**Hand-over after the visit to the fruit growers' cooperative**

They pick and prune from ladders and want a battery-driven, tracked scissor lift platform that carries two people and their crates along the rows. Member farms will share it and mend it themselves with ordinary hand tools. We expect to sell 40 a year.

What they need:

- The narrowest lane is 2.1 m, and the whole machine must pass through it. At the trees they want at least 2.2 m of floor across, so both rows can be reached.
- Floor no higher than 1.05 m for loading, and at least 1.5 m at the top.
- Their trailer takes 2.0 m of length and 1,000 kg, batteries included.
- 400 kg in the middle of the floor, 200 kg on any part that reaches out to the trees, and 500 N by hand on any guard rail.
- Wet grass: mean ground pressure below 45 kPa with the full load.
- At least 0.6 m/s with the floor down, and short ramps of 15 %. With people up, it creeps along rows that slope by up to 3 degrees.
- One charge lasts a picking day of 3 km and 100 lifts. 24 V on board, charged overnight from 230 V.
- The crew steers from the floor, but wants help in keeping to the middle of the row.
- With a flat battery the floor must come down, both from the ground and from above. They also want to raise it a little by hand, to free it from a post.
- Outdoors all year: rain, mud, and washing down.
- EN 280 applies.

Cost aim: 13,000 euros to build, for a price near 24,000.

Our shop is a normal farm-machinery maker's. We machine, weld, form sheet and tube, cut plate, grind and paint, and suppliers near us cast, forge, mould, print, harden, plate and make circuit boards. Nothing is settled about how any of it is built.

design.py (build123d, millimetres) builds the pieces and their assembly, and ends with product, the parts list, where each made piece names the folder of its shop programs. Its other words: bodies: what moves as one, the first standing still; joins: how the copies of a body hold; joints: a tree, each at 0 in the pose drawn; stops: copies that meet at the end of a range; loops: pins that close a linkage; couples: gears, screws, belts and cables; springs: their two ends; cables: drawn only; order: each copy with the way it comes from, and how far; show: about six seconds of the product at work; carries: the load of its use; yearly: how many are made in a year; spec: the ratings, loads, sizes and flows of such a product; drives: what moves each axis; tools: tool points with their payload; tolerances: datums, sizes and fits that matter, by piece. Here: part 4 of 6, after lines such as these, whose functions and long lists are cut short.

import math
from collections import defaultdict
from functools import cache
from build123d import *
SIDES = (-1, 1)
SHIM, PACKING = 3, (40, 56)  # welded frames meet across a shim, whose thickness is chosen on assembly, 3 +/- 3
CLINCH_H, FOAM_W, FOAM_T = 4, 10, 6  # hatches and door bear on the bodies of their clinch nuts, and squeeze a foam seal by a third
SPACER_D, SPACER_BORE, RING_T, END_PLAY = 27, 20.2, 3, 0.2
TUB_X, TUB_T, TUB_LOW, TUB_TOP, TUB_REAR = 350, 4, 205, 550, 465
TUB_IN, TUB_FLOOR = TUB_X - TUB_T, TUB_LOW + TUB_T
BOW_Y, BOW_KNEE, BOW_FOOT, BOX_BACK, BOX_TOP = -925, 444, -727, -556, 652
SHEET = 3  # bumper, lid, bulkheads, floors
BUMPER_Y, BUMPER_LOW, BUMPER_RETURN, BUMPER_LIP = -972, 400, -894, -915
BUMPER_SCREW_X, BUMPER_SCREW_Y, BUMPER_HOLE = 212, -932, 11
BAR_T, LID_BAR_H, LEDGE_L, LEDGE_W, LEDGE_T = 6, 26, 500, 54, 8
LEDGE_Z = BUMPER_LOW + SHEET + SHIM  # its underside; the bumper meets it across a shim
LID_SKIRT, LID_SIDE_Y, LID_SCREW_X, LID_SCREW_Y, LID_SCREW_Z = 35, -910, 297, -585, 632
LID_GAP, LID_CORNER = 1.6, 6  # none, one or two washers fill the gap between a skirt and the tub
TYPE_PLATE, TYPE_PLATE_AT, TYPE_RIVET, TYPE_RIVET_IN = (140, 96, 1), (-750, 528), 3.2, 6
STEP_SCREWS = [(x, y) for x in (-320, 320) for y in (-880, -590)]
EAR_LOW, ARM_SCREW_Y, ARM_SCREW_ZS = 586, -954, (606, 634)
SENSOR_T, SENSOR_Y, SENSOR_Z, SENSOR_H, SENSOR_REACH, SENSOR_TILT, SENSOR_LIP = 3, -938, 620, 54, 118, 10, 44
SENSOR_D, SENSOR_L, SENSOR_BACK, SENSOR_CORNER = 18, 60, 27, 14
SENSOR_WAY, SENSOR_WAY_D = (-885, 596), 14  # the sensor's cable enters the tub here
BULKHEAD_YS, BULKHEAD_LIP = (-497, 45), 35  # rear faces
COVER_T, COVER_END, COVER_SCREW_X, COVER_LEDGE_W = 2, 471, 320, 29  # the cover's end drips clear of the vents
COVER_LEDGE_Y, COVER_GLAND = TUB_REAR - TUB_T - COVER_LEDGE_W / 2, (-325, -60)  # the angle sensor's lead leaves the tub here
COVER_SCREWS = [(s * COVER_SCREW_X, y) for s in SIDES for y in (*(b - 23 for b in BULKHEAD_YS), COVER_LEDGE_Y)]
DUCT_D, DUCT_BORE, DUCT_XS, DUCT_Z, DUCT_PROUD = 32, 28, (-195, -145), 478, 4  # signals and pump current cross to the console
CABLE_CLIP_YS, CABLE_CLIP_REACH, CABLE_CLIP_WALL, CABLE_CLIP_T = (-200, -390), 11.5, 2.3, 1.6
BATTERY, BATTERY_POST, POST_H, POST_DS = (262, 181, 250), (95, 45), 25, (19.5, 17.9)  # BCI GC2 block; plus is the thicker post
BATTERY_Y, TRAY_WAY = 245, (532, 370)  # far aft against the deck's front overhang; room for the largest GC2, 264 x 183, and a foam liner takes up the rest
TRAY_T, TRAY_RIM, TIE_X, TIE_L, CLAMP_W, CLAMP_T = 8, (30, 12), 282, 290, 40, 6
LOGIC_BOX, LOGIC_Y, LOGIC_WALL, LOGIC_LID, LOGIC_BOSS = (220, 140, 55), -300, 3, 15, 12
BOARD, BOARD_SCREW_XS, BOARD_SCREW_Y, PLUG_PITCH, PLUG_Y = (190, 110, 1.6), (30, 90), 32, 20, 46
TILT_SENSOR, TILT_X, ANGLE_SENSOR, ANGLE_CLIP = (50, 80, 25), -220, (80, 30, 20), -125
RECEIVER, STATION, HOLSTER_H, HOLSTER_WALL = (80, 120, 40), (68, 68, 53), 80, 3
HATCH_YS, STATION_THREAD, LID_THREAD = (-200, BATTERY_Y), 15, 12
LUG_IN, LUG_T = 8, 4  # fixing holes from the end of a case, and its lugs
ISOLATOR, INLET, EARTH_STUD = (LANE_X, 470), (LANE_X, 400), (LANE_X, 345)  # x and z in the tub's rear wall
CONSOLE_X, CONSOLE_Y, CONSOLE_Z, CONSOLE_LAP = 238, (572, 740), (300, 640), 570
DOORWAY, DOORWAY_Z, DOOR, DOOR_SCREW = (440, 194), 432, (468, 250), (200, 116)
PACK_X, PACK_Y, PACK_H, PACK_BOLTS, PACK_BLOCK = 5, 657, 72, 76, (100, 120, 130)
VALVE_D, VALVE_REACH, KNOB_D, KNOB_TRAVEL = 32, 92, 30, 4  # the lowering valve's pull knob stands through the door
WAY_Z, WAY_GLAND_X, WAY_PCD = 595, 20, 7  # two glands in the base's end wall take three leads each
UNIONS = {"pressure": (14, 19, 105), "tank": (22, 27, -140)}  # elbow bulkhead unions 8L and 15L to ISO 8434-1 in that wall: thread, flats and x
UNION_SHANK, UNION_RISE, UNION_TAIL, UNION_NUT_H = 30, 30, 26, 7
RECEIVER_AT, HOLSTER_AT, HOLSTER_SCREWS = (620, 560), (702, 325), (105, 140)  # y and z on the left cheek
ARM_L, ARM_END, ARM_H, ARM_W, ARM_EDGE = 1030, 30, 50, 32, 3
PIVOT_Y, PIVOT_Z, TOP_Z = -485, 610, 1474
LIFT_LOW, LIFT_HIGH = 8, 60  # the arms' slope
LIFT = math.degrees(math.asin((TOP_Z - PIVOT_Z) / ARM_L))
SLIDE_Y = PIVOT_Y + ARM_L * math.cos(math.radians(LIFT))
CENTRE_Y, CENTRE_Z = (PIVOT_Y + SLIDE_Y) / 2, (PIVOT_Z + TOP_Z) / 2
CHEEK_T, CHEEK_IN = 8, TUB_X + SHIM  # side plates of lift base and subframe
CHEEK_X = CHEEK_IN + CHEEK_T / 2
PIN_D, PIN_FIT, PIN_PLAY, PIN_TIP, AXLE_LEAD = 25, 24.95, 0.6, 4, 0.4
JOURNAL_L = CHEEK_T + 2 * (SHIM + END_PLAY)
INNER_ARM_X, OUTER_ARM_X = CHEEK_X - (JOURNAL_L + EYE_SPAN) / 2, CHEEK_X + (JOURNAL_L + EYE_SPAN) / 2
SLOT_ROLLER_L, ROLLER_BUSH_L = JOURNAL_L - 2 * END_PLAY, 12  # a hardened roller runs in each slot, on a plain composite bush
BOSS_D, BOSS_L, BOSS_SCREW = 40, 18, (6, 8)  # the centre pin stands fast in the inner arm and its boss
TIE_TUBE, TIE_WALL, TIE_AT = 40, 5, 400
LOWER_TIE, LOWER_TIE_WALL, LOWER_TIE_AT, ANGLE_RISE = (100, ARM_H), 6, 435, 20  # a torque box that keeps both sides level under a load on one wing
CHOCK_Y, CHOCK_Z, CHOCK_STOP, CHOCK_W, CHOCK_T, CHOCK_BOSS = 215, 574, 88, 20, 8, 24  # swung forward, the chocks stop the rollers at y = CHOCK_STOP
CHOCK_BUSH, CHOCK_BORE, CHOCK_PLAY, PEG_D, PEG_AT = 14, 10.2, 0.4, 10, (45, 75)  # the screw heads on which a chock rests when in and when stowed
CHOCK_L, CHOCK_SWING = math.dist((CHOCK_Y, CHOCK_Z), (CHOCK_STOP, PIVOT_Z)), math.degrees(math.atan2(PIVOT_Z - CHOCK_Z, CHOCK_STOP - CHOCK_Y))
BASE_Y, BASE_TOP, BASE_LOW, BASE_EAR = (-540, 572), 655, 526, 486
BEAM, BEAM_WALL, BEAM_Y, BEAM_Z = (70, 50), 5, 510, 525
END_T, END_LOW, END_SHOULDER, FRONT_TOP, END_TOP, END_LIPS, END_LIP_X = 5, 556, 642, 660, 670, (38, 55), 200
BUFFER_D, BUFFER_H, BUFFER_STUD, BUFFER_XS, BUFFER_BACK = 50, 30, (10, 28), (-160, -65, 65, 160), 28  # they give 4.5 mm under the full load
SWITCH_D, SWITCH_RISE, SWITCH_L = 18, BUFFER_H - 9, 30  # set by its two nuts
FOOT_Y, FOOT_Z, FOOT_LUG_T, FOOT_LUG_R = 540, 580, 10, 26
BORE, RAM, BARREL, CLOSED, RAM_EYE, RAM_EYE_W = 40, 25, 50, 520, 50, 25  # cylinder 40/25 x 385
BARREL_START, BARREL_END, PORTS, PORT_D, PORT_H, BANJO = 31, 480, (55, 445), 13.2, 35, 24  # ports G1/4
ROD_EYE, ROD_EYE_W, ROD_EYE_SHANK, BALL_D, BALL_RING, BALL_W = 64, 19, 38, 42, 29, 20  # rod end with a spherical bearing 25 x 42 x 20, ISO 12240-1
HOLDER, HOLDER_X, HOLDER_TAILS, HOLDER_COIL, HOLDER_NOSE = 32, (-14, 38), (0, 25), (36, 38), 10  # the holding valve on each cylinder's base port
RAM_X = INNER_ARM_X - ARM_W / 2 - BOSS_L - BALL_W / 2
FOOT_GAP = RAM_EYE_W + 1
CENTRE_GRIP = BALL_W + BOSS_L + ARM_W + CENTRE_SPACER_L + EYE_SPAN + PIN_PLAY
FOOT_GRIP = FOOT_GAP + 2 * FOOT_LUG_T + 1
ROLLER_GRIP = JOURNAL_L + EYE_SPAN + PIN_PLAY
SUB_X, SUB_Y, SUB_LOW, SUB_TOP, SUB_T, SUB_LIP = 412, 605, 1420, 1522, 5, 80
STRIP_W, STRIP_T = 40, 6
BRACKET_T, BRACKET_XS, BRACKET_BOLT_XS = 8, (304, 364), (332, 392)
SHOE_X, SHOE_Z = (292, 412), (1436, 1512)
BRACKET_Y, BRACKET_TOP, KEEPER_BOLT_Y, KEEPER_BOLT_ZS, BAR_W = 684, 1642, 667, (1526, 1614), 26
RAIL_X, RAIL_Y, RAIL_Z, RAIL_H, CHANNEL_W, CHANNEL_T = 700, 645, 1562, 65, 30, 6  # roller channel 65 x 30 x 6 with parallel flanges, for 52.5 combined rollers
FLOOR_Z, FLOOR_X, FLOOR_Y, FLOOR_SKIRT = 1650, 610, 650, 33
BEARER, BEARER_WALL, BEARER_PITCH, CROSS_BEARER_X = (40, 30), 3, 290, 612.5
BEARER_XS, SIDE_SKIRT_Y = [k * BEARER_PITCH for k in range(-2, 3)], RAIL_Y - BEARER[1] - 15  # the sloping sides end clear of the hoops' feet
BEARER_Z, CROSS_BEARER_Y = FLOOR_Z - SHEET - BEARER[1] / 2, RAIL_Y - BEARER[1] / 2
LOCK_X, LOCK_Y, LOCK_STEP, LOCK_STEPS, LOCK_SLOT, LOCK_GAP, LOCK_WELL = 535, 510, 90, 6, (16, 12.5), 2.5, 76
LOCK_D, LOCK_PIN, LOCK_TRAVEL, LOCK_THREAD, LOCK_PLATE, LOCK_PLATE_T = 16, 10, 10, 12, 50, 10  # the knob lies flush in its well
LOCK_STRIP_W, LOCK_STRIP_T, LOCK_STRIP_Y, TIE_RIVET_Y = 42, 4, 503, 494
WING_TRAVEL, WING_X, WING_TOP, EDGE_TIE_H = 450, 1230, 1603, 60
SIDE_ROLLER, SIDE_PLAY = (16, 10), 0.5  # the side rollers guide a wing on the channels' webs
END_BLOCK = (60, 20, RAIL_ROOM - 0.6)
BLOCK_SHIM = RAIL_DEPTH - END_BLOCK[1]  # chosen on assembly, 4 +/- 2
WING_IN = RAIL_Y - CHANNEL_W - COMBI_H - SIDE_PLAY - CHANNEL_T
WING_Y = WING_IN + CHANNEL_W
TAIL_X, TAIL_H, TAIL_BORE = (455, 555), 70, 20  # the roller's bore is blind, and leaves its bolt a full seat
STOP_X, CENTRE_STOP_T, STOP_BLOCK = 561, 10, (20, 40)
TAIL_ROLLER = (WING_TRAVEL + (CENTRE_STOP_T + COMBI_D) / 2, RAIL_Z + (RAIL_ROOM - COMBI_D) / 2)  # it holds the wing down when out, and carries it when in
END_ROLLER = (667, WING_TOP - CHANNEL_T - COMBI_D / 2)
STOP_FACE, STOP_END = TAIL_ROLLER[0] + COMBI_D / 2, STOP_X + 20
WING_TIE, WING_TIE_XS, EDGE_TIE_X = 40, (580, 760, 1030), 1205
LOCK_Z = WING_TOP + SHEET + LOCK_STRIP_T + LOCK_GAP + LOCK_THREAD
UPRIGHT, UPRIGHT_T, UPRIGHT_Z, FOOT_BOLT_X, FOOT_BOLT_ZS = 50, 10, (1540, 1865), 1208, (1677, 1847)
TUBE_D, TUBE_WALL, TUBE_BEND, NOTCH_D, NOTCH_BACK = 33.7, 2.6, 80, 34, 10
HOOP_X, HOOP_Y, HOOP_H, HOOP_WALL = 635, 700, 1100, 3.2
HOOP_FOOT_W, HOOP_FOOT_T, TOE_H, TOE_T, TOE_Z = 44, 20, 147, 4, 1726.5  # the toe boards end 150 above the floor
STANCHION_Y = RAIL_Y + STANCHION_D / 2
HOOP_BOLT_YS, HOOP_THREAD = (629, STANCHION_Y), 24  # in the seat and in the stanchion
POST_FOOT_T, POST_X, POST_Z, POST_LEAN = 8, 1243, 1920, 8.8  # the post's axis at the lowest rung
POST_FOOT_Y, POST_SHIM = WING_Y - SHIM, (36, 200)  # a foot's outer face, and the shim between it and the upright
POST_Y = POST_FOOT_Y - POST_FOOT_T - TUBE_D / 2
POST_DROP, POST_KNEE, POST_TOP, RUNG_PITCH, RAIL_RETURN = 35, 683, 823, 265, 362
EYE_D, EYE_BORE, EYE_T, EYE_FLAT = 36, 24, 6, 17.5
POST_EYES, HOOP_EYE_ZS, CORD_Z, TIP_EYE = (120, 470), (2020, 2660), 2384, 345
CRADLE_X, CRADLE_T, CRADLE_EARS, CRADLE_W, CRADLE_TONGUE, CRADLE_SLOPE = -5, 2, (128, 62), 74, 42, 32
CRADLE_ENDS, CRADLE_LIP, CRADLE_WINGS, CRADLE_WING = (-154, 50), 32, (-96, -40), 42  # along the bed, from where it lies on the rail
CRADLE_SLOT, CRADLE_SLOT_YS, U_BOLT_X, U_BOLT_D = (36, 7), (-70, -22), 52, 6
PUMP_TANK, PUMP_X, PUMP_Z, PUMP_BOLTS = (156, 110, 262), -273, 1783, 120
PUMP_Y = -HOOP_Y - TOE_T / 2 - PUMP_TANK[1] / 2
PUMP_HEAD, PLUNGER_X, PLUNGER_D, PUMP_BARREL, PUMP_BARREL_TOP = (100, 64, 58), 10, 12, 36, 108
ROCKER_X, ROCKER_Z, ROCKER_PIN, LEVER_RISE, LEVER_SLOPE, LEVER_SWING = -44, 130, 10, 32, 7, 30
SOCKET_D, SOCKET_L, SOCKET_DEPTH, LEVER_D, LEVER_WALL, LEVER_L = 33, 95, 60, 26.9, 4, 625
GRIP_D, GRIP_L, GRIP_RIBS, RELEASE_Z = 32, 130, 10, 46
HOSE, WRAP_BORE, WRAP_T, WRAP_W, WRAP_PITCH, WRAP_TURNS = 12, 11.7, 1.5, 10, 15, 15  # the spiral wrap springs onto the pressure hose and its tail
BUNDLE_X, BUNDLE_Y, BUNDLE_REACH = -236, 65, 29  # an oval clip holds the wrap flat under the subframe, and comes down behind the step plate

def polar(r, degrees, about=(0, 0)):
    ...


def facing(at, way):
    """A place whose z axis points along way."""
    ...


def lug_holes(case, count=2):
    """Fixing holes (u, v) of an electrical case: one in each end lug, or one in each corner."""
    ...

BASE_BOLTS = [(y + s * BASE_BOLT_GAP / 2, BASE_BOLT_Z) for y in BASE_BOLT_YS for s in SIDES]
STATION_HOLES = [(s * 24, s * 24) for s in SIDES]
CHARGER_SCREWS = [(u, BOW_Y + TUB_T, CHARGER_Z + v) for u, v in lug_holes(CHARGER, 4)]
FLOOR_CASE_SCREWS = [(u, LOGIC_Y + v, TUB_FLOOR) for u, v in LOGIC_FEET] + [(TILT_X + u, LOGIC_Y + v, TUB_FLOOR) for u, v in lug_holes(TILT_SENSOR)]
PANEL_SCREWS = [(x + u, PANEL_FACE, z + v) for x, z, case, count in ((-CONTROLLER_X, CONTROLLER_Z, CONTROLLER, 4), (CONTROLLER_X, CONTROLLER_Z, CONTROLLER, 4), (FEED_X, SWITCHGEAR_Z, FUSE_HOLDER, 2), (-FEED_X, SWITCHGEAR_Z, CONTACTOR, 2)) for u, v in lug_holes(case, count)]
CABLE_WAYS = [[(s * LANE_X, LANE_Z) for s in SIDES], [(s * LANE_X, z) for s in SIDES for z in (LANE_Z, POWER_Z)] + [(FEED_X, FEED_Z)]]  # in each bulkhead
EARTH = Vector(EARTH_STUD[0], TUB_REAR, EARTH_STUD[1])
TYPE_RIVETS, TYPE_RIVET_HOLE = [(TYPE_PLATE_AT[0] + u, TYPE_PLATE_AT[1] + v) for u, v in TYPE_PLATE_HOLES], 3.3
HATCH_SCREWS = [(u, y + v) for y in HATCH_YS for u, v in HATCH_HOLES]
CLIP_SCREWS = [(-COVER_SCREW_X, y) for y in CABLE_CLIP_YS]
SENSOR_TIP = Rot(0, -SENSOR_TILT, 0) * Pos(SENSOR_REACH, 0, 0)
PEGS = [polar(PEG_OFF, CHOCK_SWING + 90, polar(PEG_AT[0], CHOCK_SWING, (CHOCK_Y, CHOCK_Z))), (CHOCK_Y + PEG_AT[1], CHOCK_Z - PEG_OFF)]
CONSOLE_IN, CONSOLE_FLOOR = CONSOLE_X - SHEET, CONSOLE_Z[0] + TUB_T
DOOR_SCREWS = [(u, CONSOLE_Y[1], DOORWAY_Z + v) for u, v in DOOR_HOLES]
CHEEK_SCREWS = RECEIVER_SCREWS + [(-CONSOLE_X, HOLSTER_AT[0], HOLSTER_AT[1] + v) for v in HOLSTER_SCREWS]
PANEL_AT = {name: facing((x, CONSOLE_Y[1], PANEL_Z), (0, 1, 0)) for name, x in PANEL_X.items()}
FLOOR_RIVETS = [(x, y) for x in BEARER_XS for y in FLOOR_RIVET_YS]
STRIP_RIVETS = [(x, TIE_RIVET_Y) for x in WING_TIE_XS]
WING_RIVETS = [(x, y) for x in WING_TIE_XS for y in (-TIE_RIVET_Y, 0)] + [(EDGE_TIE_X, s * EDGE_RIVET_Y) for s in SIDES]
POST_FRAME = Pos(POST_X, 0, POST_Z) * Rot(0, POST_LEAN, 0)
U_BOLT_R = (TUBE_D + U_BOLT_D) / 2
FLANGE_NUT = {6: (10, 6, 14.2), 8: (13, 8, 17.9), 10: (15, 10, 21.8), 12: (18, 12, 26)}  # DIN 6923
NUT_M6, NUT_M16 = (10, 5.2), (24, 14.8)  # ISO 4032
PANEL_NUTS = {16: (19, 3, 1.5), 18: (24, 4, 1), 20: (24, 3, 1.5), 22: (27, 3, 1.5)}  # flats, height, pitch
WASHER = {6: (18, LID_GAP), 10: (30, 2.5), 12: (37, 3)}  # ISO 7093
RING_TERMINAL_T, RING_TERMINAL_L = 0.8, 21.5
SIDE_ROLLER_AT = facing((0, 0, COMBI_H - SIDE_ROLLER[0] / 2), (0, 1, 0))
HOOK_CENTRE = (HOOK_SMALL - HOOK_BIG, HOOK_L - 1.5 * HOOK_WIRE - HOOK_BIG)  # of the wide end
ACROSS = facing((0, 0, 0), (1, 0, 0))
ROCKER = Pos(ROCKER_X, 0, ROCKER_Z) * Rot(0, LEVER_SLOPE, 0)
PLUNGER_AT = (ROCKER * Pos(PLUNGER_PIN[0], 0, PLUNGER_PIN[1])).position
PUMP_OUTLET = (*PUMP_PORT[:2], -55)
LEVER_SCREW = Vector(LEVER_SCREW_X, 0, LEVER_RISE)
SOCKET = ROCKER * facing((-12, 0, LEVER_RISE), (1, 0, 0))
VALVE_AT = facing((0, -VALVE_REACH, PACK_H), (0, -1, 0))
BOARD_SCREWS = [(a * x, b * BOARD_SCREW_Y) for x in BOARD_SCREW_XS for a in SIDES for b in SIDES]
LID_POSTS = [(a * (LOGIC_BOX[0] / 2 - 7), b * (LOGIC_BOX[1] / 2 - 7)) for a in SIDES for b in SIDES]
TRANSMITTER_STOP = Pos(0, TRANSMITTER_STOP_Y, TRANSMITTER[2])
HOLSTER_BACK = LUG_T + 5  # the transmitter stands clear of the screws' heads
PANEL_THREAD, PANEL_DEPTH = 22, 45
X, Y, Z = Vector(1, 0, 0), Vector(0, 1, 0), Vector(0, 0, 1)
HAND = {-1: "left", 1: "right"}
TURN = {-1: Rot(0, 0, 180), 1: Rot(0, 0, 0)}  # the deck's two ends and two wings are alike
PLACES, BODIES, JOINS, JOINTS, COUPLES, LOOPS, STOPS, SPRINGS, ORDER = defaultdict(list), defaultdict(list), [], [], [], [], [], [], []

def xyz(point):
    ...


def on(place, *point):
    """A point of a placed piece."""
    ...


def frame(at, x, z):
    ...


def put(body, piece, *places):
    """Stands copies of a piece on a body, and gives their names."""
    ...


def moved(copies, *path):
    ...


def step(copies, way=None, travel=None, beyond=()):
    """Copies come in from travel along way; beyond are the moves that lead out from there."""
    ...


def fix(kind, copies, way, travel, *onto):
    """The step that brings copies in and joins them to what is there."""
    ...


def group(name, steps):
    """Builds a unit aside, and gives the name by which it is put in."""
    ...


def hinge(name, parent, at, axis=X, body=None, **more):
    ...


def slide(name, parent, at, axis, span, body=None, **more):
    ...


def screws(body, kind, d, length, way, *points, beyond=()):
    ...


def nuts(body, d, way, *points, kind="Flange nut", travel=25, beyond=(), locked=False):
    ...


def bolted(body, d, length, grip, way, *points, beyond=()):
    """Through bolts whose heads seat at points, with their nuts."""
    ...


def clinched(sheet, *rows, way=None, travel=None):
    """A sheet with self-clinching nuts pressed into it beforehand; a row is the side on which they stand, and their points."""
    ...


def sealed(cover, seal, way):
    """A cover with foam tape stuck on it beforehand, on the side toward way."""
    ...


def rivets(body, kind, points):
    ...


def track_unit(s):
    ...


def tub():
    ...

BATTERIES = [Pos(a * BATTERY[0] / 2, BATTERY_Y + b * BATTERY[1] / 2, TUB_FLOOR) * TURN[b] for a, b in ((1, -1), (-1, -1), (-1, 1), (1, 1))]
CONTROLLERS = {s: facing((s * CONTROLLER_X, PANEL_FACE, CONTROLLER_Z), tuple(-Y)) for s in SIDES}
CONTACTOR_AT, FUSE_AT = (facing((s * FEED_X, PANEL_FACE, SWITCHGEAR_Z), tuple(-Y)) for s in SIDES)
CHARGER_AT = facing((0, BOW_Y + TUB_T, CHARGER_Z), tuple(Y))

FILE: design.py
LOGIC_AT, TILT_AT, PACK_AT = Pos(0, LOGIC_Y, TUB_FLOOR), Pos(TILT_X, LOGIC_Y, TUB_FLOOR), Pos(PACK_X, PACK_Y, CONSOLE_FLOOR) * TURN[-1]
ISOLATOR_AT, INLET_AT = (facing((x, TUB_REAR, z), tuple(Y)) for x, z in (ISOLATOR, INLET))
RADIO_AT, HOLSTER = (frame((-CONSOLE_X, *at), -Y, -X) for at in (RECEIVER_AT, HOLSTER_AT))
EARTH_AT = frame(EARTH - Y * (TUB_T + FLANGE_NUT[6][1]), -Z, -Y)
SENSOR_AT = {1: Pos(TUB_X, SENSOR_Y, SENSOR_Z) * SENSOR_TIP * facing((0, SENSOR_BACK, 0), tuple(X)),
             -1: Pos(-TUB_X, SENSOR_Y, SENSOR_Z) * Rot(0, SENSOR_TILT, 0) * facing((-SENSOR_REACH, SENSOR_BACK, 0), tuple(-X))}


def case_screws(way, points, beyond=()):
    return screws("chassis", "Button screw", 6, 12, way, *[Vector(p) + way * LUG_T for p in points], beyond=beyond)


def electrics():
    steps = [fix("snap", put("chassis", "Grommet", facing((x, y, z), tuple(-Y))), Y, 15, [f"{wall} bulkhead-1"]) for y, wall, ways in zip(BULKHEAD_YS, ("Front", "Rear"), CABLE_WAYS) for x, z in ways]
    steps.append(fix("snap", put("chassis", "Duct grommet", *[facing((x, TUB_REAR - TUB_T, DUCT_Z), tuple(Y)) for x in DUCT_XS]), Y, 15, ["Hull-1"]))
    panel = put("chassis", "Traction controller", *CONTROLLERS.values()) + put("chassis", "Main fuse", FUSE_AT) + put("chassis", "Main contactor", CONTACTOR_AT)
    steps += [moved(panel, -Y * 40, Z * 400), case_screws(-Y, PANEL_SCREWS, (-Y * 90, Z * 400)), moved(put("chassis", "Charger", CHARGER_AT), Y * 20, Z * 200), case_screws(Y, CHARGER_SCREWS)]
    inward = (-Y * 100, -X * 40, Z * 300)
    steps += [step(put("chassis", "Battery isolator", ISOLATOR_AT) + put("chassis", "Mains inlet", INLET_AT), Y, PANEL_DEPTH + 5),
              nuts("chassis", PANEL_THREAD, -Y, *[on(at, 0, 0, -TUB_T) for at in (ISOLATOR_AT, INLET_AT)], kind="Panel nut", travel=PANEL_DEPTH, beyond=inward),
              *bolted("chassis", 6, 20, TUB_T, Y, EARTH, beyond=inward), step(put("chassis", "Earth terminal", EARTH_AT), -Y, 14, inward),
              nuts("chassis", 6, -Y, on(EARTH_AT, 0, 0, RING_TERMINAL_T), travel=12, beyond=inward)]
    box = group("logic box", [
        step(put("chassis", "Logic box", LOGIC_AT)), step(put("chassis", "Logic board", LOGIC_AT * Pos(0, 0, LOGIC_BOSS)), Z, 60),
        screws("chassis", "Cap screw", 3, 8, Z, *[on(LOGIC_AT, *p, LOGIC_BOSS + BOARD[2]) for p in BOARD_SCREWS]),
        step(put("chassis", "Logic box lid", LOGIC_AT * Pos(0, 0, LOGIC_BOX[2])), Z, 20),
        screws("chassis", "Cap screw", 3, 25, Z, *[on(LOGIC_AT, *p, LOGIC_BOX[2] + LOGIC_LID) for p in LID_POSTS])])
    top = TUB_FLOOR + BATTERY[2]
    return steps + [
        step(box, Z, 450), step(put("chassis", "Tilt sensor", TILT_AT), Z, 450), case_screws(Z, FLOOR_CASE_SCREWS),
        fix("glue", put("chassis", "Tray liner", Pos(0, BATTERY_Y, TUB_FLOOR)), Z, 450, ["Battery tray-1"]), *[step(put("chassis", "Battery", at), Z, 450) for at in BATTERIES],
        step(put("chassis", "Battery tie rod", *[Pos(s * TIE_X, BATTERY_Y, TUB_LOW - 10 + TIE_L) for s in SIDES]), Z, 450), nuts("chassis", 8, -Z, *[(s * TIE_X, BATTERY_Y, TUB_LOW) for s in SIDES]),
        step(put("chassis", "Battery clamp", Pos(0, BATTERY_Y, top + CLAMP_T / 2)), Z, 200), nuts("chassis", 8, Z, *[(s * TIE_X, BATTERY_Y, top + CLAMP_T) for s in SIDES])]


def front_box():
    top, steps = BOX_TOP + SHEET, []
    for s in SIDES:
        at = SENSOR_AT[s]
        steps += [fix("snap", put("chassis", "Sensor grommet", facing((s * TUB_IN, *SENSOR_WAY), (s, 0, 0))), X * s, 15, [f"Tub side-{1 + (s > 0)}"]),
                  step(put("chassis", f"{HAND[s].title()} sensor arm", Pos(s * TUB_X, SENSOR_Y, SENSOR_Z)), X * s, 20),
                  screws("chassis", "Button screw", 6, 12, X * s, *[(s * (TUB_X + SENSOR_T), ARM_SCREW_Y, z) for z in ARM_SCREW_ZS]),
                  step(put("chassis", "Row sensor", at), on(at, 0, 0, 1) - at.position, SENSOR_L + 5),
                  step(put("chassis", f"Panel nut M{SENSOR_D}", at * Pos(0, 0, -SENSOR_T - PANEL_NUTS[SENSOR_D][1])), at.position - on(at, 0, 0, 1), SENSOR_L),
                  step(put("chassis", "Type plate", facing((s * (TUB_X + TYPE_PLATE[2] / 2), *TYPE_PLATE_AT), (s, 0, 0))), X * s, 20),
                  step(put("chassis", "Plate rivet", *[facing((s * (TUB_X + TYPE_PLATE[2]), *p), (s, 0, 0)) for p in TYPE_RIVETS]), X * s, 15)]
    return steps + [
        step(put("chassis", "Bumper", Pos()), -Y, 100),
        *[step(put("chassis", "Packing shim", Pos(s * BUMPER_SCREW_X, BUMPER_SCREW_Y, LEDGE_Z - SHIM / 2) * Rot(0, 0, 90)), X * s, 180) for s in SIDES],
        screws("chassis", "Flange bolt", 8, 16, -Z, *[(s * BUMPER_SCREW_X, BUMPER_SCREW_Y, BUMPER_LOW) for s in SIDES]),
        clinched(put("chassis", "Lid", Pos()), (-Z, [(*p, BOX_TOP) for p in STEP_SCREWS]), way=Z, travel=50),
        screws("chassis", "Button screw", 6, 12, -Y, *[(s * LID_SCREW_X, BUMPER_Y - SHEET, LID_SCREW_Z) for s in SIDES]),
        step(put("chassis", "Large washer M6", *[facing((s * TUB_X, LID_SCREW_Y, LID_SCREW_Z), (s, 0, 0)) for s in SIDES]), -Z, 30),
        *[screws("chassis", "Button screw", 6, 16, X * s, (s * (TUB_X + LID_GAP + SHEET), LID_SCREW_Y, LID_SCREW_Z)) for s in SIDES],
        step(put("chassis", "Step plate", Pos(0, 0, top)), Z, 20), screws("chassis", "Button screw", 6, 12, Z, *[(*p, top + SHEET) for p in STEP_SCREWS])]


def tub_cover():
    top = TUB_TOP + COVER_T
    cover = clinched(put("chassis", "Tub cover", Pos(0, 0, TUB_TOP)), (-Z, [(*p, TUB_TOP) for p in CLIP_SCREWS]), (Z, [(*p, top) for p in HATCH_SCREWS]), way=Z, travel=150)
    return [cover, screws("chassis", "Button screw", 6, 12, Z, *[(*p, top) for p in COVER_SCREWS]),
            step(put("chassis", "Cable gland", Pos(*COVER_GLAND, top)), Z, 15), nuts("chassis", 16, -Z, (*COVER_GLAND, TUB_TOP), kind="Panel nut", travel=15, beyond=(X * 150, Z * 200)),
            step(put("chassis", "Cable clip", *[Pos(*p, top) for p in CLIP_SCREWS]), Z, 20), screws("chassis", "Button screw", 6, 12, Z, *[(*p, top + CABLE_CLIP_T) for p in CLIP_SCREWS])]


def hatches():
    seat = TUB_TOP + COVER_T + CLINCH_H
    lids = [sealed(put("chassis", "Hatch", Pos(0, y, seat + SHEET / 2)), put("chassis", "Hatch seal", Pos(0, y, seat - FOAM_T)), -Z) for y in HATCH_YS]
    return [*[step(lid, Z, 150) for lid in lids], screws("chassis", "Button screw", 6, 8, Z, *[(*p, seat + SHEET) for p in HATCH_SCREWS])]


# ---------------------------------------------------------------- lift
DOWN_SWITCH_AT = Pos(0, BASE_Y[1] - BUFFER_BACK, END_TOP)
FOOT, CENTRE = Vector(0, FOOT_Y, FOOT_Z), Vector(0, CENTRE_Y, CENTRE_Z)
RAM_WAY = (CENTRE - FOOT).normalized()
RAM_AT = {s: frame(FOOT + X * (s * RAM_X), -X, RAM_WAY) for s in SIDES}
RAM_UP = RAM_WAY.cross(X)


def beside_barrel(s, along, up, inboard=0):
    return RAM_AT[s].position + RAM_WAY * along + RAM_UP * up - X * (s * inboard)


BANJO_AT = {s: frame(beside_barrel(s, PORTS[1], PORT_H), X * -s, RAM_UP) for s in SIDES}
HOLDER_AT = {s: frame(beside_barrel(s, PORTS[0], PORT_H + HOLDER / 2), X * -s, RAM_UP * s) for s in SIDES}
WAY_GLAND_AT = {s: facing((s * WAY_GLAND_X, CONSOLE_Y[0], WAY_Z), tuple(Y)) for s in SIDES}
UNION_AT = {name: frame((x, CONSOLE_Y[0], WAY_Z), X * -math.copysign(1, x), Y) for name, (_, _, x) in UNIONS.items()}


def ram_length(slope):
    return math.dist(polar(ARM_L / 2, slope, (PIVOT_Y, PIVOT_Z)), (FOOT_Y, FOOT_Z))


def lift_base():
    beam = put("chassis", "Base beam", facing((0, BEAM_Y, BEAM_Z), tuple(X)))
    plates = [put("chassis", "Base plate", Pos(s * CHEEK_X, 0, 0)) for s in SIDES]
    front, end = (put("chassis", piece, Pos(0, y, 0) * TURN[e]) for piece, e, y in zip(("Base front", "Base end"), SIDES, BASE_Y))
    tray, hood = put("chassis", "Console tray", Pos()), put("chassis", "Console hood", Pos())
    left, right = (put("chassis", piece, Pos(s * (CONSOLE_X - SHEET / 2), 0, 0)) for s, piece in zip(SIDES, ("Radio cheek", "Console cheek")))
    base = group("lift base", [
        step(beam), fix("weld", put("chassis", "Foot lug", *[Pos(s * RAM_X + e * (FOOT_GAP + FOOT_LUG_T) / 2, 0, 0) for s in SIDES for e in SIDES]), Y, 80, beam),
        *[fix("weld", plate, X * s, 20, beam) for s, plate in zip(SIDES, plates)], *[fix("weld", wall, Z, 130, *plates) for wall in (front, end)],
        fix("weld", tray, Y, 20, end), fix("weld", hood, Y, 20, end, tray) | clinched(hood, (Y, DOOR_SCREWS)), fix("weld", right, Y, 200, beam, end, tray, hood),
        moved(clinched(left, (X, [Vector(p) + X * SHEET for p in CHEEK_SCREWS]))["put"], -X * 10, Y * 250)])
    JOINS.extend([*left, *other, "weld"] for other in (beam, end, tray, hood))
    steps, buffers = [step(base, Z, 400)], [DOWN_SWITCH_AT * Pos(x, 0, 0) for x in BUFFER_XS]
    for s in SIDES:
        steps += [step(put("chassis", "Packing shim", *[facing((s * (TUB_X + SHIM / 2), y, z), tuple(X)) for y, z in BASE_BOLTS]), -Z, 70),
                  *bolted("chassis", 12, 30, CHEEK_T + SHIM + TUB_T, X * s, *[(s * (CHEEK_IN + CHEEK_T), y, z) for y, z in BASE_BOLTS], beyond=(-Y * 80, X * (-80 * s), Z * 200)), *chock(s)]
    return steps + [
        *[step(put("chassis", "Buffer", at) + put("chassis", "Buffer stud", at), Z, 35) for at in buffers], nuts("chassis", BUFFER_STUD[0], -Z, *[on(at, 0, 0, -END_T) for at in buffers], beyond=(-Y * 80, Z * 150)),
        step(put("chassis", "Down switch", DOWN_SWITCH_AT), Z, 40), nuts("chassis", SWITCH_D, -Z, on(DOWN_SWITCH_AT, 0, 0, -END_T), kind="Panel nut", travel=30, beyond=(-Y * 80, Z * 150)),
        nuts("chassis", SWITCH_D, Z, DOWN_SWITCH_AT.position, kind="Panel nut")]


def chock(s):
    """Swung over to the front, it stands in the roller pin's way and holds the deck up for service."""
    body, inward, pivot = f"{HAND[s]} chock", X * -s, Vector(s * CHEEK_IN, CHOCK_Y, CHOCK_Z)
    bar = put(body, "Chock", frame(pivot + inward * ((CHOCK_T + CHOCK_PLAY) / 2), Y, X))
    pegs = screws("chassis", "Cap screw", 6, 8, inward, *[(s * CHEEK_IN, *p) for p in PEGS])
    hinge(body, "chassis", pivot, range=[0, CHOCK_SWING], holds_by="hand")
    STOPS.extend({"joint": body, "at": angle, "between": bar + [peg]} for angle, peg in zip((CHOCK_SWING, 0), pegs["put"]))
    return [pegs, step(put("chassis", "Chock bush", facing(pivot, tuple(inward))), inward, 20), step(bar, inward, 20),
            screws("chassis", "Flange bolt", 10, 16, inward, pivot + inward * (CHOCK_T + CHOCK_PLAY))]


def console():
    by_door, stop, seat = (-Z * 120, Y * 250), PANEL_AT["stop"], Vector(0, CONSOLE_Y[1] + CLINCH_H, DOORWAY_Z)
    fittings = [("Triple gland", at, 20, "Panel nut") for at in WAY_GLAND_AT.values()] + [(f"{name.title()} union", at, UNIONS[name][0], "Union nut") for name, at in UNION_AT.items()]
    steps = []
    for piece, at, thread, nut in fittings:
        steps += [step(put("chassis", piece, at), Y, UNION_SHANK + 5, by_door), nuts("chassis", thread, -Y, at.position - Y * END_T, kind=nut, travel=UNION_SHANK, beyond=(-Y * 80, Z * 150))]
    grommets = put("chassis", "Duct grommet", *[facing((x, CONSOLE_Y[0], DUCT_Z), tuple(Y)) for x in DUCT_XS])
    steps.append(fix("snap", grommets, Y, 200, ["Console tray-1"]))
    for k, x in enumerate(DUCT_XS):
        steps.append(fix("press", put("chassis", "Cable duct", facing((x, TUB_REAR - TUB_T - DUCT_PROUD, DUCT_Z), tuple(Y))), Y, 300, [f"Duct grommet-{k + 1}", grommets[k]]))
    devices = {"key": "Key switch", "lift": "Lift switch", "alarm": "Alarm"}
    knob, transmitter = PACK_AT * VALVE_AT, HOLSTER * Pos(0, HOLSTER_WALL, HOLSTER_BACK)
    pack = [c for piece in ("Power pack manifold", "Power pack motor", "Power pack tank") for c in put("chassis", piece, PACK_AT)] + put("lowering knob", "Lowering knob", knob)
    slide("lowering knob", "chassis", knob.position, Y, [0, KNOB_TRAVEL], holds_by="hand")
    door = sealed(put("chassis", "Console door", frame(seat + Y * (COVER_T / 2), X, -Y)), put("chassis", "Door seal", frame(seat, X, -Y)), -Y)
    holster, handset = put("chassis", "Holster", HOLSTER), put("chassis", "Radio transmitter", transmitter)
    JOINS.append([*handset, *holster, "rests"])
    return steps + [
        step(put("chassis", "Stop station", stop) + put("chassis", "Stop button", stop), Y, 20), screws("chassis", "Button screw", 5, 16, -Y, *[on(stop, *p, -SHEET) for p in STATION_HOLES], beyond=by_door),
        step([c for name, piece in devices.items() for c in put("chassis", piece, PANEL_AT[name])], Y, PANEL_DEPTH + 5),
        nuts("chassis", PANEL_THREAD, -Y, *[on(PANEL_AT[name], 0, 0, -SHEET) for name in devices], kind="Panel nut", travel=PANEL_DEPTH, beyond=by_door),
        moved(pack, Z * 33, Y * 250), screws("chassis", "Flange bolt", 10, 20, -Z, *[(PACK_X + s * PACK_BOLTS / 2, PACK_Y, CONSOLE_Z[0]) for s in SIDES]),
        step(door, Y, 50), screws("chassis", "Button screw", 6, 12, Y, *[Vector(p) + Y * (CLINCH_H + COVER_T) for p in DOOR_SCREWS]),
        step(put("chassis", "Radio receiver", RADIO_AT) + holster, -X, 20), case_screws(-X, CHEEK_SCREWS),
        step(handset + put("chassis", "Transmitter stop", transmitter * TRANSMITTER_STOP), Z, HOLSTER_H + 5)]


def arm_place(x, slope):
    return frame(CENTRE + X * x, (0, *polar(1, slope + 90)), (0, *polar(1, slope)))


def scissor_arm(body, piece, x, slope, bushed=(-1, 0, 1)):
    """An arm, and the steps that press its bushes in."""
    at = arm_place(x, slope)
    arm, eyes = put(body, piece, at), [on(at, 0, 0, k * ARM_L / 2) for k in bushed]
    return arm, [fix("press", put(body, "Pivot bush", *[facing(p + X * (e * ARM_W / 2), (e, 0, 0)) for p in eyes]), X * e, 20, arm) for e in SIDES]


def pinned(body, piece, at, way, grip, travel, *beyond, roller=None):
    """A pin that goes in along way, and its retaining ring; roller is the body of a roller under its head."""
    seat = facing(at, tuple(way))
    shaft, clip = put(body, piece, seat), put(body, "Retaining ring", seat * Pos(0, 0, grip))
    whole = shaft
    if roller:
        ring, lining = (put(roller, name, seat * Pos(0, 0, (JOURNAL_L - length) / 2)) for name, length in (("Slot roller", SLOT_ROLLER_L), ("Roller bush", ROLLER_BUSH_L)))
        whole = group(f"{shaft[0]} with roller", [step(ring), fix("press", lining, way, 20, ring), step(shaft, -way, grip + 10)])
    return [step(whole, -way, travel, beyond), fix("snap", clip, way, 10, shaft)]


def roller_pin(body, roller, at, way, travel, *beyond):
    """at is the middle of the roller, in its side plate."""
    if roller != "deck":
        hinge(roller, body, at)
    return pinned(body, "Roller pin", Vector(at) - way * (JOURNAL_L / 2), way, ROLLER_GRIP, travel, *beyond, roller=roller)


def cylinder(s):
    """A cylinder with its holding valve and banjo."""
    barrel, ram, at = f"{HAND[s]} barrel", f"{HAND[s]} ram", RAM_AT[s]
    head = at * Pos(0, 0, ram_length(LIFT))
    unit = put(barrel, "Cylinder barrel", at) + put(barrel, "Foot bush", at * ACROSS * Pos(0, 0, -RAM_EYE_W / 2))
    rod_end = put(ram, "Cylinder eye", head) + put(ram, "Eye bearing", head * ACROSS)
    unit += put(ram, "Cylinder rod", head) + rod_end
    JOINS.append([*rod_end, "press"])
    valve = put(barrel, "Holding valve", HOLDER_AT[s]) + put(barrel, "Valve coil", HOLDER_AT[s] * Pos(HOLDER_X[1], 0, 0) * ACROSS)
    valve += put(barrel, "Valve bolt", frame(beside_barrel(s, PORTS[0], PORT_H), X, RAM_UP))
    return group(f"{HAND[s]} cylinder", [step(unit), step(valve, RAM_UP, 20), step(put(barrel, "Tee banjo" if s < 0 else "Port banjo", BANJO_AT[s]), RAM_UP, 20)])


TIE_PLACES = [arm_place(0, LIFT) * Pos(0, 0, at) * Rot(0, 0, 180) * Rot(90, 0, 0) for at in (-LOWER_TIE_AT, TIE_AT)]

ANGLE_AT = TIE_PLACES[0] * frame((ARM_H / 2, ANGLE_RISE, 0), Z, X)
ANGLE_CLIP_AT = ANGLE_AT * Pos(ANGLE_CLIP, 0, 0) * Rot(0, 0, -90)


def subframe():
    plates = put("deck", "Subframe plate", *[Pos(s * CHEEK_X, 0, 0) for s in SIDES])
    beams = [put("deck", "Subframe beam", TURN[-e] * Pos(0, -SUB_Y, 0)) for e in SIDES]
    return group("subframe", [
        step(beams[0]), fix("weld", plates, Y, 90, beams[0]), fix("weld", beams[1], Y, 90, plates),
        fix("weld", put("deck", "Subframe web", facing((0, SUB_Y - SUB_LIP + SUB_T / 2, (SUB_LOW + SUB_TOP) / 2), tuple(Y))), -Y, 20, beams[1]),
        *[fix("weld", put("deck", "Subframe strip", Pos(s * CHEEK_X, 0, SUB_TOP - SUB_T + STRIP_T / 2)), Z, 20, [plate]) for s, plate in zip(SIDES, plates)]])


ARM_UP = Vector(0, *polar(1, LIFT + 90))


def end_bolt(body, at, out):
    return [step(put(body, "Large washer M12", facing(at, tuple(out))), out, 20), screws(body, "Flange bolt", 12, 25, out, at + out * WASHER[12][1])]


def boss_middle(s):
    return CENTRE + X * (s * (RAM_X + (BALL_W + BOSS_L) / 2))


def scissor():
    ties = put("inner arms", "Lower tie", TIE_PLACES[0]), put("inner arms", "Upper tie", TIE_PLACES[1])
    welding, pressing = [], []
    for s in SIDES:
        arm, bushes = scissor_arm("inner arms", "Inner arm", s * INNER_ARM_X, LIFT, SIDES)
        welding += [step(arm), fix("weld", ties[0] + ties[1], X, 20, arm)] if s < 0 else [fix("weld", arm, X, 20, *ties)]
        welding.append(fix("weld", put("inner arms", "Arm boss", frame(boss_middle(s), ARM_UP, X)), X * -s, 20, arm))
        pressing += bushes
    way = on(ANGLE_AT, 0, 0, 1) - ANGLE_AT.position
    inner = group("inner arms", welding + pressing + [
        step(put("inner arms", "Angle sensor", ANGLE_AT) + put("inner arms", "Cable clip", ANGLE_CLIP_AT), way, 20),
        screws("inner arms", "Button screw", 5, 10, way, *[on(ANGLE_AT, *p, LUG_T) for p in lug_holes(ANGLE_SENSOR)], on(ANGLE_CLIP_AT, 0, 0, CABLE_CLIP_T))])
    pivot, top_pivot = Vector(0, PIVOT_Y, PIVOT_Z), Vector(0, PIVOT_Y, TOP_Z)
    steps = [step(inner, Z, 200), step(put("chassis", "Shim ring", *[facing(pivot + X * (s * CHEEK_IN), (-s, 0, 0)) for s in SIDES]), Z, 80),
             step(put("chassis", "Pivot axle", facing(pivot, tuple(X))), X, 740)]
    hinge("inner arms", "chassis", pivot, range=[LIFT_LOW - LIFT, LIFT_HIGH - LIFT])
    for s in SIDES:
        side, out, at = HAND[s], X * s, RAM_AT[s]
        end, outer, barrel, ram = pivot + out * (CHEEK_IN + CHEEK_T), f"{side} outer arm", f"{side} barrel", f"{side} ram"
        arm, bushes = scissor_arm(outer, "Outer arm", s * OUTER_ARM_X, -LIFT)
        head = CENTRE + out * (RAM_X - BALL_W / 2)
        steps += [*end_bolt("chassis", end, out),
                  moved(cylinder(s), Z * 130, Y * 900) | {"turn": {"at": xyz(FOOT), "axis": xyz(X), "angle": -6}},
                  *pinned("chassis", "Foot pin", FOOT + out * (RAM_X - FOOT_GAP / 2 - FOOT_LUG_T), out, FOOT_GRIP, 56, -Y * 90, Z * 150, Y * 300),
                  step(group(outer, [step(arm), *bushes]), out, 80),
                  step(put("inner arms", "Pin spacer", facing(CENTRE + out * (INNER_ARM_X + ARM_W / 2), tuple(out))), Z, 50),
                  step(put("inner arms", "Centre pin", facing(head, tuple(out))), -out, CENTRE_GRIP + 10), *end_bolt("inner arms", head + out * CENTRE_GRIP, out),
                  screws("inner arms", "Set screw", *BOSS_SCREW, ARM_UP, boss_middle(s) + ARM_UP * (PIN_FIT / 2 + BOSS_SCREW[1])),
                  *roller_pin(outer, f"{side} lower roller", (s * CHEEK_X, SLIDE_Y, PIVOT_Z), out, 200, Z * 1100)]
        hinge(outer, "inner arms", CENTRE + out * OUTER_ARM_X)
        hinge(barrel, "chassis", at.position)
        slide("lift" if s < 0 else ram, barrel, at.position, RAM_WAY, [ram_length(a) - ram_length(LIFT) for a in (LIFT_LOW, LIFT_HIGH)], body=ram)
        LOOPS.extend([{"between": [ram, "inner arms"], "at": xyz(CENTRE + out * RAM_X), "axis": xyz(X)},
                      {"between": ["chassis", f"{side} lower roller"], "type": "slot", "at": [s * CHEEK_X, SLIDE_Y, PIVOT_Z], "axis": xyz(X), "along": xyz(Y)}])
    steps.append(step(subframe(), Z, 100))
    for s in SIDES:
        steps.append(step(put(f"{HAND[s]} outer arm", "Journal shim", facing(top_pivot + X * (s * (CHEEK_IN + CHEEK_T + END_PLAY / 2)), (s, 0, 0))), -Z, 90))
        steps += roller_pin(f"{HAND[s]} outer arm", "deck", top_pivot + X * (s * CHEEK_X), X * s, 120, Z * 150)
        steps += roller_pin("inner arms", f"{HAND[s]} upper roller", (s * CHEEK_X, SLIDE_Y, TOP_Z), X * -s, 65)
    STOPS.append({"joint": "lift", "at": ram_length(LIFT_LOW) - ram_length(LIFT), "between": ["Subframe beam-2", "Buffer-1"]})
    hinge("deck", "left outer arm", top_pivot - X * CHEEK_X)
    LOOPS.extend([{"between": ["deck", "right outer arm"], "at": xyz(top_pivot + X * CHEEK_X), "axis": xyz(X)},
                  *[{"between": ["deck", f"{HAND[s]} upper roller"], "type": "slot", "at": [s * CHEEK_X, SLIDE_Y, TOP_Z], "axis": xyz(X), "along": xyz(Y)} for s in SIDES]])
    return steps


# ---------------------------------------------------------------- deck
WEB_Y = RAIL_Y - CHANNEL_T  # the inside of a rail's web


def deck_end(e):
    """A rail with its brackets, stanchions and cross bearer, welded aside."""
    turn, out = TURN[e], Y * e
    rail = put("deck", "Deck rail", turn * frame((0, RAIL_Y, RAIL_Z), -Z, -X))
    steps, brackets = [step(rail), fix("weld", put("deck", "Centre stop", turn * frame((0, WEB_Y, RAIL_Z), -Y, X)), -out, 40, rail)], []
    for s in SIDES:
        pair = [c for piece, x in zip(("Inner bracket", "Outer bracket"), BRACKET_XS) for c in put("deck", piece, turn * Pos(s * x, 0, 0))]
        shoe = put("deck", "Deck shoe", turn * frame((s * sum(SHOE_X) / 2, SUB_Y + SHIM + BRACKET_T / 2, TOP_Z), X * s, Y))
        steps += [fix("weld", pair, out, 60, rail), fix("weld", shoe, -out, 20, pair)]
        brackets += pair
    bearer = put("deck", "Cross bearer", turn * facing((0, CROSS_BEARER_Y, BEARER_Z), tuple(X)))
    stanchions = put("deck", "Stanchion", *[turn * Pos(s * HOOP_X, STANCHION_Y, FLOOR_Z - HOOP_FOOT_T) for s in SIDES])
    steps += [fix("weld", bearer, Z, 40, brackets), fix("weld", stanchions, out, 80, rail)]
    for s, stanchion in zip(SIDES, stanchions):
        steps.append(fix("weld", put("deck", "Hoop seat", turn * Pos(s * HOOP_X, CROSS_BEARER_Y, FLOOR_Z - HOOP_FOOT_T)), Z, 60, rail, bearer, [stanchion]))
    return group(f"{'rear' if e > 0 else 'front'} of deck", steps), bearer


def deck():
    (front, front_bearer), (rear, rear_bearer) = map(deck_end, SIDES)
    bearers = put("deck", "Floor bearer", *[frame((x, 0, BEARER_Z), -X, Y) for x in BEARER_XS])
    locks = [fix("weld", put("deck", "Lock plate", TURN[s] * Pos(LOCK_X, LOCK_Y, LOCK_Z - LOCK_PLATE_T / 2)), Z, 40, [bearer]) for s, bearer in zip(SIDES, (bearers[0], bearers[-1]))]
    seams = [fix("weld", put("deck", "Seam bearer", frame((x + BEARER_PITCH / 2, 0, BEARER_Z), Y, X)), Z, 40, bearers[k:k + 2]) for k, x in enumerate(BEARER_XS[:-1])]
    steps = [step(group("deck frame", [step(front), fix("weld", bearers, Y, 30, front_bearer), step(rear, Y, 30), *locks, *seams]), Z, 120)]
    JOINS.extend([b, *rear_bearer, "weld"] for b in bearers)
    for s in SIDES:
        for e in SIDES:
            for x, beyond in zip(BRACKET_BOLT_XS, ((X * (-100 * s), Y * (-80 * e), Z * 300), (X * (60 * s),))):
                steps.append(step(put("deck", "Packing shim", facing((s * x, e * (SUB_Y + SHIM / 2), TOP_Z), tuple(Y))), -Z, 90))
                steps += bolted("deck", 12, 30, BRACKET_T + SHIM + SUB_T, Y * e, (s * x, e * (SUB_Y + SHIM + BRACKET_T), TOP_Z), beyond=beyond)
        x = s * (BRACKET_XS[1] + (BRACKET_T + BAR_T) / 2)
        steps += [step(put("deck", "Bracket strap", *[facing((x, e * KEEPER_BOLT_Y, sum(KEEPER_BOLT_ZS) / 2), tuple(X)) for e in SIDES]), X * s, 20),
                  *bolted("deck", 10, 30, BRACKET_T + BAR_T, X * s, *[(x + s * BAR_T / 2, e * KEEPER_BOLT_Y, z) for e in SIDES for z in KEEPER_BOLT_ZS])]
    return steps


def wing_roller(name, body, shoulder, way):
    """A combined roller that points along way: its ring runs on a channel's flanges, and its side roller on the web. Gives all its copies, and the ring."""
    at = facing(shoulder, tuple(way))
    ring, side = put(name, "Wing roller ring", at), at * SIDE_ROLLER_AT
    hinge(name, body, shoulder, Y)
    hinge(f"{name} side", body, side.position, Z)
    return put(body, "Wing roller body", at) + ring + put(f"{name} side", "Side roller", side * Pos(0, 0, -SIDE_ROLLER[1] / 2)), ring


def wing(s):
    side, turn, body = HAND[s], TURN[s], f"{HAND[s]} wing"
    ties = put(body, "Wing tie", *[turn * frame((x, 0, WING_TOP - WING_TIE / 2), -X, Y) for x in WING_TIE_XS])
    ties += put(body, "Edge tie", turn * frame((EDGE_TIE_X, 0, WING_TOP - EDGE_TIE_H / 2), -X, Y))
    welding, fitting, closing = [], [], []
    for e in SIDES:
        out, hand = Y * (e * s), "Left hand" if e > 0 else "Right hand"
        beam = put(body, "Wing beam", turn * frame(((WING_X + TAIL_X[1]) / 2, e * WING_IN, WING_TOP - RAIL_H / 2), Z * -e, X))
        tail = put(body, f"{hand} tail block", turn * Pos(sum(TAIL_X) / 2, e * (WING_Y - SHIM - CHANNEL_W / 2), WING_TOP))
        post = put(body, f"{hand} upright", turn * Pos(WING_X - UPRIGHT, e * WING_Y, UPRIGHT_Z[0]) * Rot(0, 0, 45 * e - 45))
        welding += [step(beam), fix("weld", ties, -out, 20, beam)] if e < 0 else [fix("weld", beam, out, 20, ties)]
        welding += [fix("weld", tail, X * -s, 20, beam), fix("weld", post, out, 20, beam)]
        shoulder = on(turn, TAIL_ROLLER[0], e * WING_Y, TAIL_ROLLER[1])
        roller, ring = wing_roller(f"{side} tail roller {1 + (e > 0)}", body, shoulder, out)
        fitting += [step(put(body, "Shim ring", facing(shoulder, tuple(-out))), out, 20), step(roller, out, 35), screws(body, "Flange bolt", 12, 30, -out, shoulder - out * (SHIM + CHANNEL_W))]
        name, shoulder = f"{side} end roller {1 + (e > 0)}", on(turn, END_ROLLER[0], e * (RAIL_Y - CHANNEL_W), END_ROLLER[1])
        roller, _ = wing_roller(name, "deck", shoulder, -out)
        block = put("deck", "End block", turn * Pos(END_ROLLER[0], e * (WEB_Y - BLOCK_SHIM - END_BLOCK[1] / 2), RAIL_Z))
        shim = put("deck", "Block shim", turn * frame((END_ROLLER[0], e * (WEB_Y - BLOCK_SHIM / 2), RAIL_Z), X, -Y))
        stop = put("deck", "Stop block", turn * Pos((STOP_FACE + STOP_END) / 2, e * (WEB_Y - STOP_BLOCK[0] / 2), RAIL_Z))
        STOPS.extend([{"joint": body, "at": 0, "between": ring + stop}, {"joint": body, "at": -WING_TRAVEL, "between": ring + [f"Centre stop-{1 + (e * s > 0)}"]}])
        closing += [moved(stop, X * (s * 210), out * 80), screws("deck", "Flange bolt", 10, 20, out, on(turn, STOP_X, e * RAIL_Y, RAIL_Z)),
                    moved(group(name, [step(roller), step(block, out, 30)]), X * (s * 90), out * 80), moved(shim, X * (s * 90), out * 80),
                    screws("deck", "Flange bolt", 12, 30, out, on(turn, END_ROLLER[0], e * RAIL_Y, END_ROLLER[1]))]
    top = WING_TOP + SHEET
    sheet, strip = (put(body, piece, turn * Pos(0, 0, top)) for piece in ("Wing floor", "Lock strip"))
    floor = [fix("glue", sheet, Z, 300, ties), rivets(body, "Floor", [on(turn, *p, top) for p in WING_RIVETS]),
             step(strip, Z, 20), rivets(body, "Strip", [on(turn, *p, top + LOCK_STRIP_T) for p in STRIP_RIVETS])]
    lock = turn * Pos(LOCK_X, LOCK_Y, LOCK_Z)
    plunger = put(f"{side} lock", "Wing lock pin", lock)
    slide(f"{side} lock", "deck", lock.position, Z, [0, LOCK_TRAVEL])
    slide(body, "deck", (s * RAIL_X, 0, RAIL_Z), X * s, [-WING_TRAVEL, 0], after={f"{side} lock": LOCK_TRAVEL}, holds_by=plunger + strip)
    return [step(group(body, welding + fitting + floor), X * s, 280), *closing, step(put("deck", "Wing lock body", lock) + plunger, Z, 60)]


def deck_floor(e):
    return [step(put("deck", "Deck floor", TURN[e] * Pos(0, 0, FLOOR_Z)), Z, 70), rivets("deck", "Floor", [on(TURN[e], *p, FLOOR_Z) for p in FLOOR_RIVETS])]


# ---------------------------------------------------------------- guard rails
HOOKS, HOOKING = {}, []


def eye(body, name, at, pull=0):
    """A welded eye; a snap hook hangs in it, pulled so many degrees off its middle."""
    copy = put(body, "Eye", at)
    if name:
        place = at * Pos(EYE_FLAT, 0, 0) * Rot(0, 0, pull) * Pos((EYE_D + EYE_BORE) / 4 + 3, 0, 0) * frame((0, 0, 0), Z, -X) * Pos(-HOOK_CENTRE[0], 0, -HOOK_CENTRE[1])
        hook = put(body, "Snap hook", place)
        gate = put(body, "Snap hook gate", place)
        HOOKS[name] = body, place
        JOINS.append([*hook, *copy, "linked"])
        along, across = (on(place, *way) - place.position for way in (Z, X))
        HOOKING.extend([moved(hook, along * 16 - across * 3, across * -30, along * -70), step(gate, across, 10)])
    return copy


def side_rail(s):
    turn, body, top = TURN[s] * POST_FRAME, f"{HAND[s]} wing", POST_TOP
    rungs = put(body, "Rung", *[turn * Pos(0, 0, k * RUNG_PITCH) * Rot(90, 0, 0) for k in range(3)])
    rail = put(body, "Top rail", turn * Pos(0, 0, top))
    up, inward = on(turn, 0, 0, 1) - turn.position, on(turn, -1, 0, 0) - turn.position
    steps, posts, plugs, bolts = [], [], [], []
    for e in SIDES:
        out = Y * (e * s)
        post = put(body, "Rail post", turn * Pos(0, e * POST_Y, 0))
        steps += [step(post), fix("weld", rungs, -out, 30, post)] if e < 0 else [fix("weld", post, out, 30, rungs)]
        eyes = [c for name, z, pull in zip(("low", "cord"), POST_EYES, (-50, -POST_LEAN)) for c in eye(body, (name, s, e * s), turn * frame((-TUBE_D / 2, e * POST_Y, z), -X, Y), pull)]
        steps += [fix("weld", put(body, "Post foot", TURN[s] * Pos(0, e * (POST_FOOT_Y - POST_FOOT_T / 2), 0)), out, 20, post), fix("weld", eyes, inward, 20, post)]
        posts.append(post)
        plugs += [fix("press", put(body, "Tube plug", turn * facing((0, e * POST_Y, -POST_DROP), tuple(-Z))), -up, 16, post),
                  fix("press", put(body, "Tube plug", turn * facing((-RAIL_RETURN, e * POST_Y, top), tuple(-X))), inward, 20, rail)]
        seats = [on(TURN[s], FOOT_BOLT_X, e * (POST_FOOT_Y - POST_FOOT_T), z) for z in FOOT_BOLT_ZS]
        bolts += [step(put(body, "Post shim", TURN[s] * facing((FOOT_BOLT_X, e * (WING_Y - SHIM / 2), sum(FOOT_BOLT_ZS) / 2), tuple(Y))), X * s, 70),
                  step(put(body, "Large washer M10", *[facing(p, tuple(-out)) for p in seats]), -out, 20), screws(body, "Flange bolt", 10, 25, -out, *[p - out * WASHER[10][1] for p in seats], beyond=(X * (-300 * s), Z * 1200))]
    tips = [c for e in SIDES for c in eye(body, ("high", s, e * s), turn * frame((-TIP_EYE, e * POST_Y, top - TUBE_D / 2), -Z, Y), 55)]
    steps += [fix("weld", rail, up, 40, *posts), fix("weld", tips, -up, 20, rail), *plugs]
    return [step(group(f"{HAND[s]} side rail", steps), Z, 300), *bolts]


def hoop(e):
    turn = TURN[e]
    tube = put("deck", "Hoop", turn * Pos(0, HOOP_Y, FLOOR_Z))
    steps = [step(tube), fix("weld", put("deck", "Toe bar", frame((0, e * HOOP_Y, TOE_Z), X * -e, Y)), Y * e, 30, tube),
             fix("weld", put("deck", "Hoop foot", *[turn * Pos(s * HOOP_X, HOOP_Y, FLOOR_Z) for s in SIDES]), -Z, 20, tube)]
    for s in SIDES:
        eyes = [c for name, z, pull in zip(("low", "high"), HOOP_EYE_ZS, (-35, 0)) for c in eye("deck", (name, s, e, "hoop"), frame((s * (HOOP_X + TUBE_D / 2), e * HOOP_Y, z), X * s, Y * -s), pull)]
        steps += [fix("weld", eyes, X * s, 20, tube), fix("weld", eye("deck", None, frame((s * HOOP_X, e * (HOOP_Y - TUBE_D / 2), CORD_Z), Y * -e, X)), Y * -e, 20, tube)]
    return [step(group(f"{'rear' if e > 0 else 'front'} hoop", steps), Z, 30), screws("deck", "Flange bolt", 12, 40, Z, *[(s * HOOP_X, e * y, FLOOR_Z) for s in SIDES for y in HOOP_BOLT_YS], beyond=(Y * (-100 * e), Z * 1200))]


CRADLE_AT = Pos(CRADLE_X, -HOOP_Y, FLOOR_Z + HOOP_H) * Rot(-CRADLE_SLOPE, 0, 0) * Pos(0, 0, TUBE_D / 2)


def cradle():
    up, along = (on(CRADLE_AT, *way) - CRADLE_AT.position for way in (Z, Y))
    legs = [on(CRADLE_AT, a * U_BOLT_X, b * U_BOLT_R, 0) for a in SIDES for b in SIDES]
    bed, pad = put("deck", "Cradle", CRADLE_AT), CRADLE_AT * facing((0, CRADLE_ENDS[1] - CRADLE_T - FOAM_T / 2, (CRADLE_LIP + CRADLE_T) / 2), tuple(Y))
    return [step(put("deck", "U-bolt", *[CRADLE_AT * Pos(s * U_BOLT_X, 0, -TUBE_D / 2) for s in SIDES]), -up, 60), nuts("deck", U_BOLT_D, up, *[p - up * NUT_M6[1] for p in legs], kind="Nut"),
            step(bed, up, 20), nuts("deck", U_BOLT_D, up, *[p + up * CRADLE_T for p in legs], travel=14), fix("glue", put("deck", "Cradle pad", pad), -along, 20, bed)]


PUMP_AT = Pos(PUMP_X, PUMP_Y, PUMP_Z)
BUNDLE_CLIP = frame((BUNDLE_X + BUNDLE_REACH, BUNDLE_Y - SUB_Y, SUB_LOW), X, -Z)


def hand_pump():
    unit = [c for piece in ("Pump tank", "Pump head", "Pump link", "Pump elbow") for c in put("deck", piece, PUMP_AT)]
    valve = PUMP_AT * Pos(PLUNGER_X + PUMP_HEAD[0] / 2 - 17, 0, RELEASE_Z)
    unit += put("release lever", "Release lever", valve)
    hinge("release lever", "deck", valve.position, range=[0, 90], holds_by="hand")
    rocker = put("pump lever", "Pump rocker", PUMP_AT * ROCKER)
    unit += rocker + put("pump plunger", "Pump plunger", PUMP_AT)
    socket = PUMP_AT * SOCKET * Pos(0, 0, SOCKET_L - SOCKET_DEPTH)
    lever, along = put("pump lever", "Pump lever", socket), on(socket, 0, 0, 1) - socket.position
    hinge("pump lever", "deck", on(PUMP_AT, ROCKER_X, 0, ROCKER_Z), -Y, range=[0, LEVER_SWING], holds_by="hand")
    STOPS.append({"joint": "pump lever", "at": 0, "between": ["Pump plunger-1", "Pump head-1"]})
    slide("pump plunger", "deck", on(PUMP_AT, *PLUNGER_AT), Z, [0, 28])
    LOOPS.append({"between": ["pump plunger", "pump lever"], "type": "slot", "at": xyz(on(PUMP_AT, *PLUNGER_AT)), "axis": xyz(Y), "along": xyz(X)})
    return [step(unit, -Y, 30), screws("deck", "Flange bolt", 10, 16, Y, *[(PUMP_X + s * PUMP_BOLTS / 2, TOE_T / 2 - HOOP_Y, TOE_Z) for s in SIDES], beyond=(Y * 120, Z * 1200)),
            step(lever, along, SOCKET_DEPTH + 5), screws("pump lever", "Set screw", 6, 5, Y, on(PUMP_AT * ROCKER, *LEVER_SCREW) + Y * (LEVER_D / 2 + 5)),
            fix("press", put("pump lever", "Lever grip", socket * Pos(0, 0, LEVER_L)), along, GRIP_L, lever)]


def hose_holders():
    wrap = put("deck", "Hose wrap", PUMP_AT * facing(PUMP_OUTLET, tuple(-Z)) * Pos(0, 0, -1.5 * WRAP_PITCH))
    JOINS.append([*wrap, "Pump elbow-1", "clamp"])
    return [{"put": wrap, "in_place": "wound"}, step(put("deck", "Bundle clip", BUNDLE_CLIP), -Z, 20),
            *bolted("deck", 8, 20, CABLE_CLIP_T + SUB_T, -Z, on(BUNDLE_CLIP, 0, 0, CABLE_CLIP_T), beyond=(Y * 100, -Z * 200))]


def build():
    """The order of assembly; it stands every copy in its place on the way."""
    steps = [step(tub()), *[t for s in SIDES for t in track_unit(s)], *electrics(), *front_box(), *tub_cover(), *lift_base(), *console(), *hatches(), *scissor(), *deck()]
    for stage in (wing, deck_floor, hoop, side_rail):
        steps += [t for s in SIDES for t in stage(s)]
    steps += hand_pump() + hose_holders() + cradle() + HOOKING
    ORDER.extend(steps)


build()


# ================================================================ cables, hoses and straps
BLACK, RED = "black rubber", "red plastic"
BATTERY_LEAD, MOTOR_LEAD, SUPPLY_LEAD, CHARGE_LEAD, SIGNAL_LEAD, WIRE, STRAP = 9, 13, 8, 5, 5, 3, 15  # outer diameters
LANE = {"motor": (0, -8), "encoder": (-10, 2), "brake": (10, 2), "row": (-5, 10), "supply": (4, 9), "charger": (0, 2)}  # places in a grommet


def run(d, finish, *route, radius=None):
    """A cable along corners, bent round each by 5 diameters or radius; a name in the route says which body carries the corners after it."""
    body, corners = "chassis", []
    for item in route:
        if isinstance(item, str):
            body = item
        else:
            corners.append((body, Vector(item)))
    legs = [b - a for (_, a), (_, b) in zip(corners, corners[1:])]
    wanted = [0, *[(radius or 5 * d) * math.tan(math.radians(a.get_angle(b)) / 2) for a, b in zip(legs, legs[1:])], 0]
    shares = [leg.length / max(leg.length, a + b) for leg, a, b in zip(legs, wanted, wanted[1:])]
    points = [(*corners[0], legs[0])]
    for k, (body, corner) in enumerate(corners[1:-1]):
        a, b = legs[k].normalized(), legs[k + 1].normalized()
        reach = wanted[k + 1] * min(shares[k], shares[k + 1])
        points += [(body, corner - a * reach, a), (body, corner + b * reach, b)]
    points.append((*corners[-1], legs[-1]))
    kept = [p for k, p in enumerate(points) if k == 0 or (p[1] - points[k - 1][1]).length > 0.5]
    return {"d": d, "finish": finish, "through": [[body, xyz(p), xyz(way.normalized())] for body, p, way in kept]}


def hanging(d, *points):
    """A strap in a smooth curve through points (body, place)."""
    ways = [points[min(k + 1, len(points) - 1)][1] - points[max(k - 1, 0)][1] for k in range(len(points))]
    return {"d": d, "finish": "black fabric", "through": [[body, xyz(p), xyz(way.normalized())] for (body, p), way in zip(points, ways)]}


def post(at, case, uv, out):
    """A terminal post's tip, and the place so far out from it."""
    return [on(at, *uv, case[2] + 12 + k) for k in (0, out)]
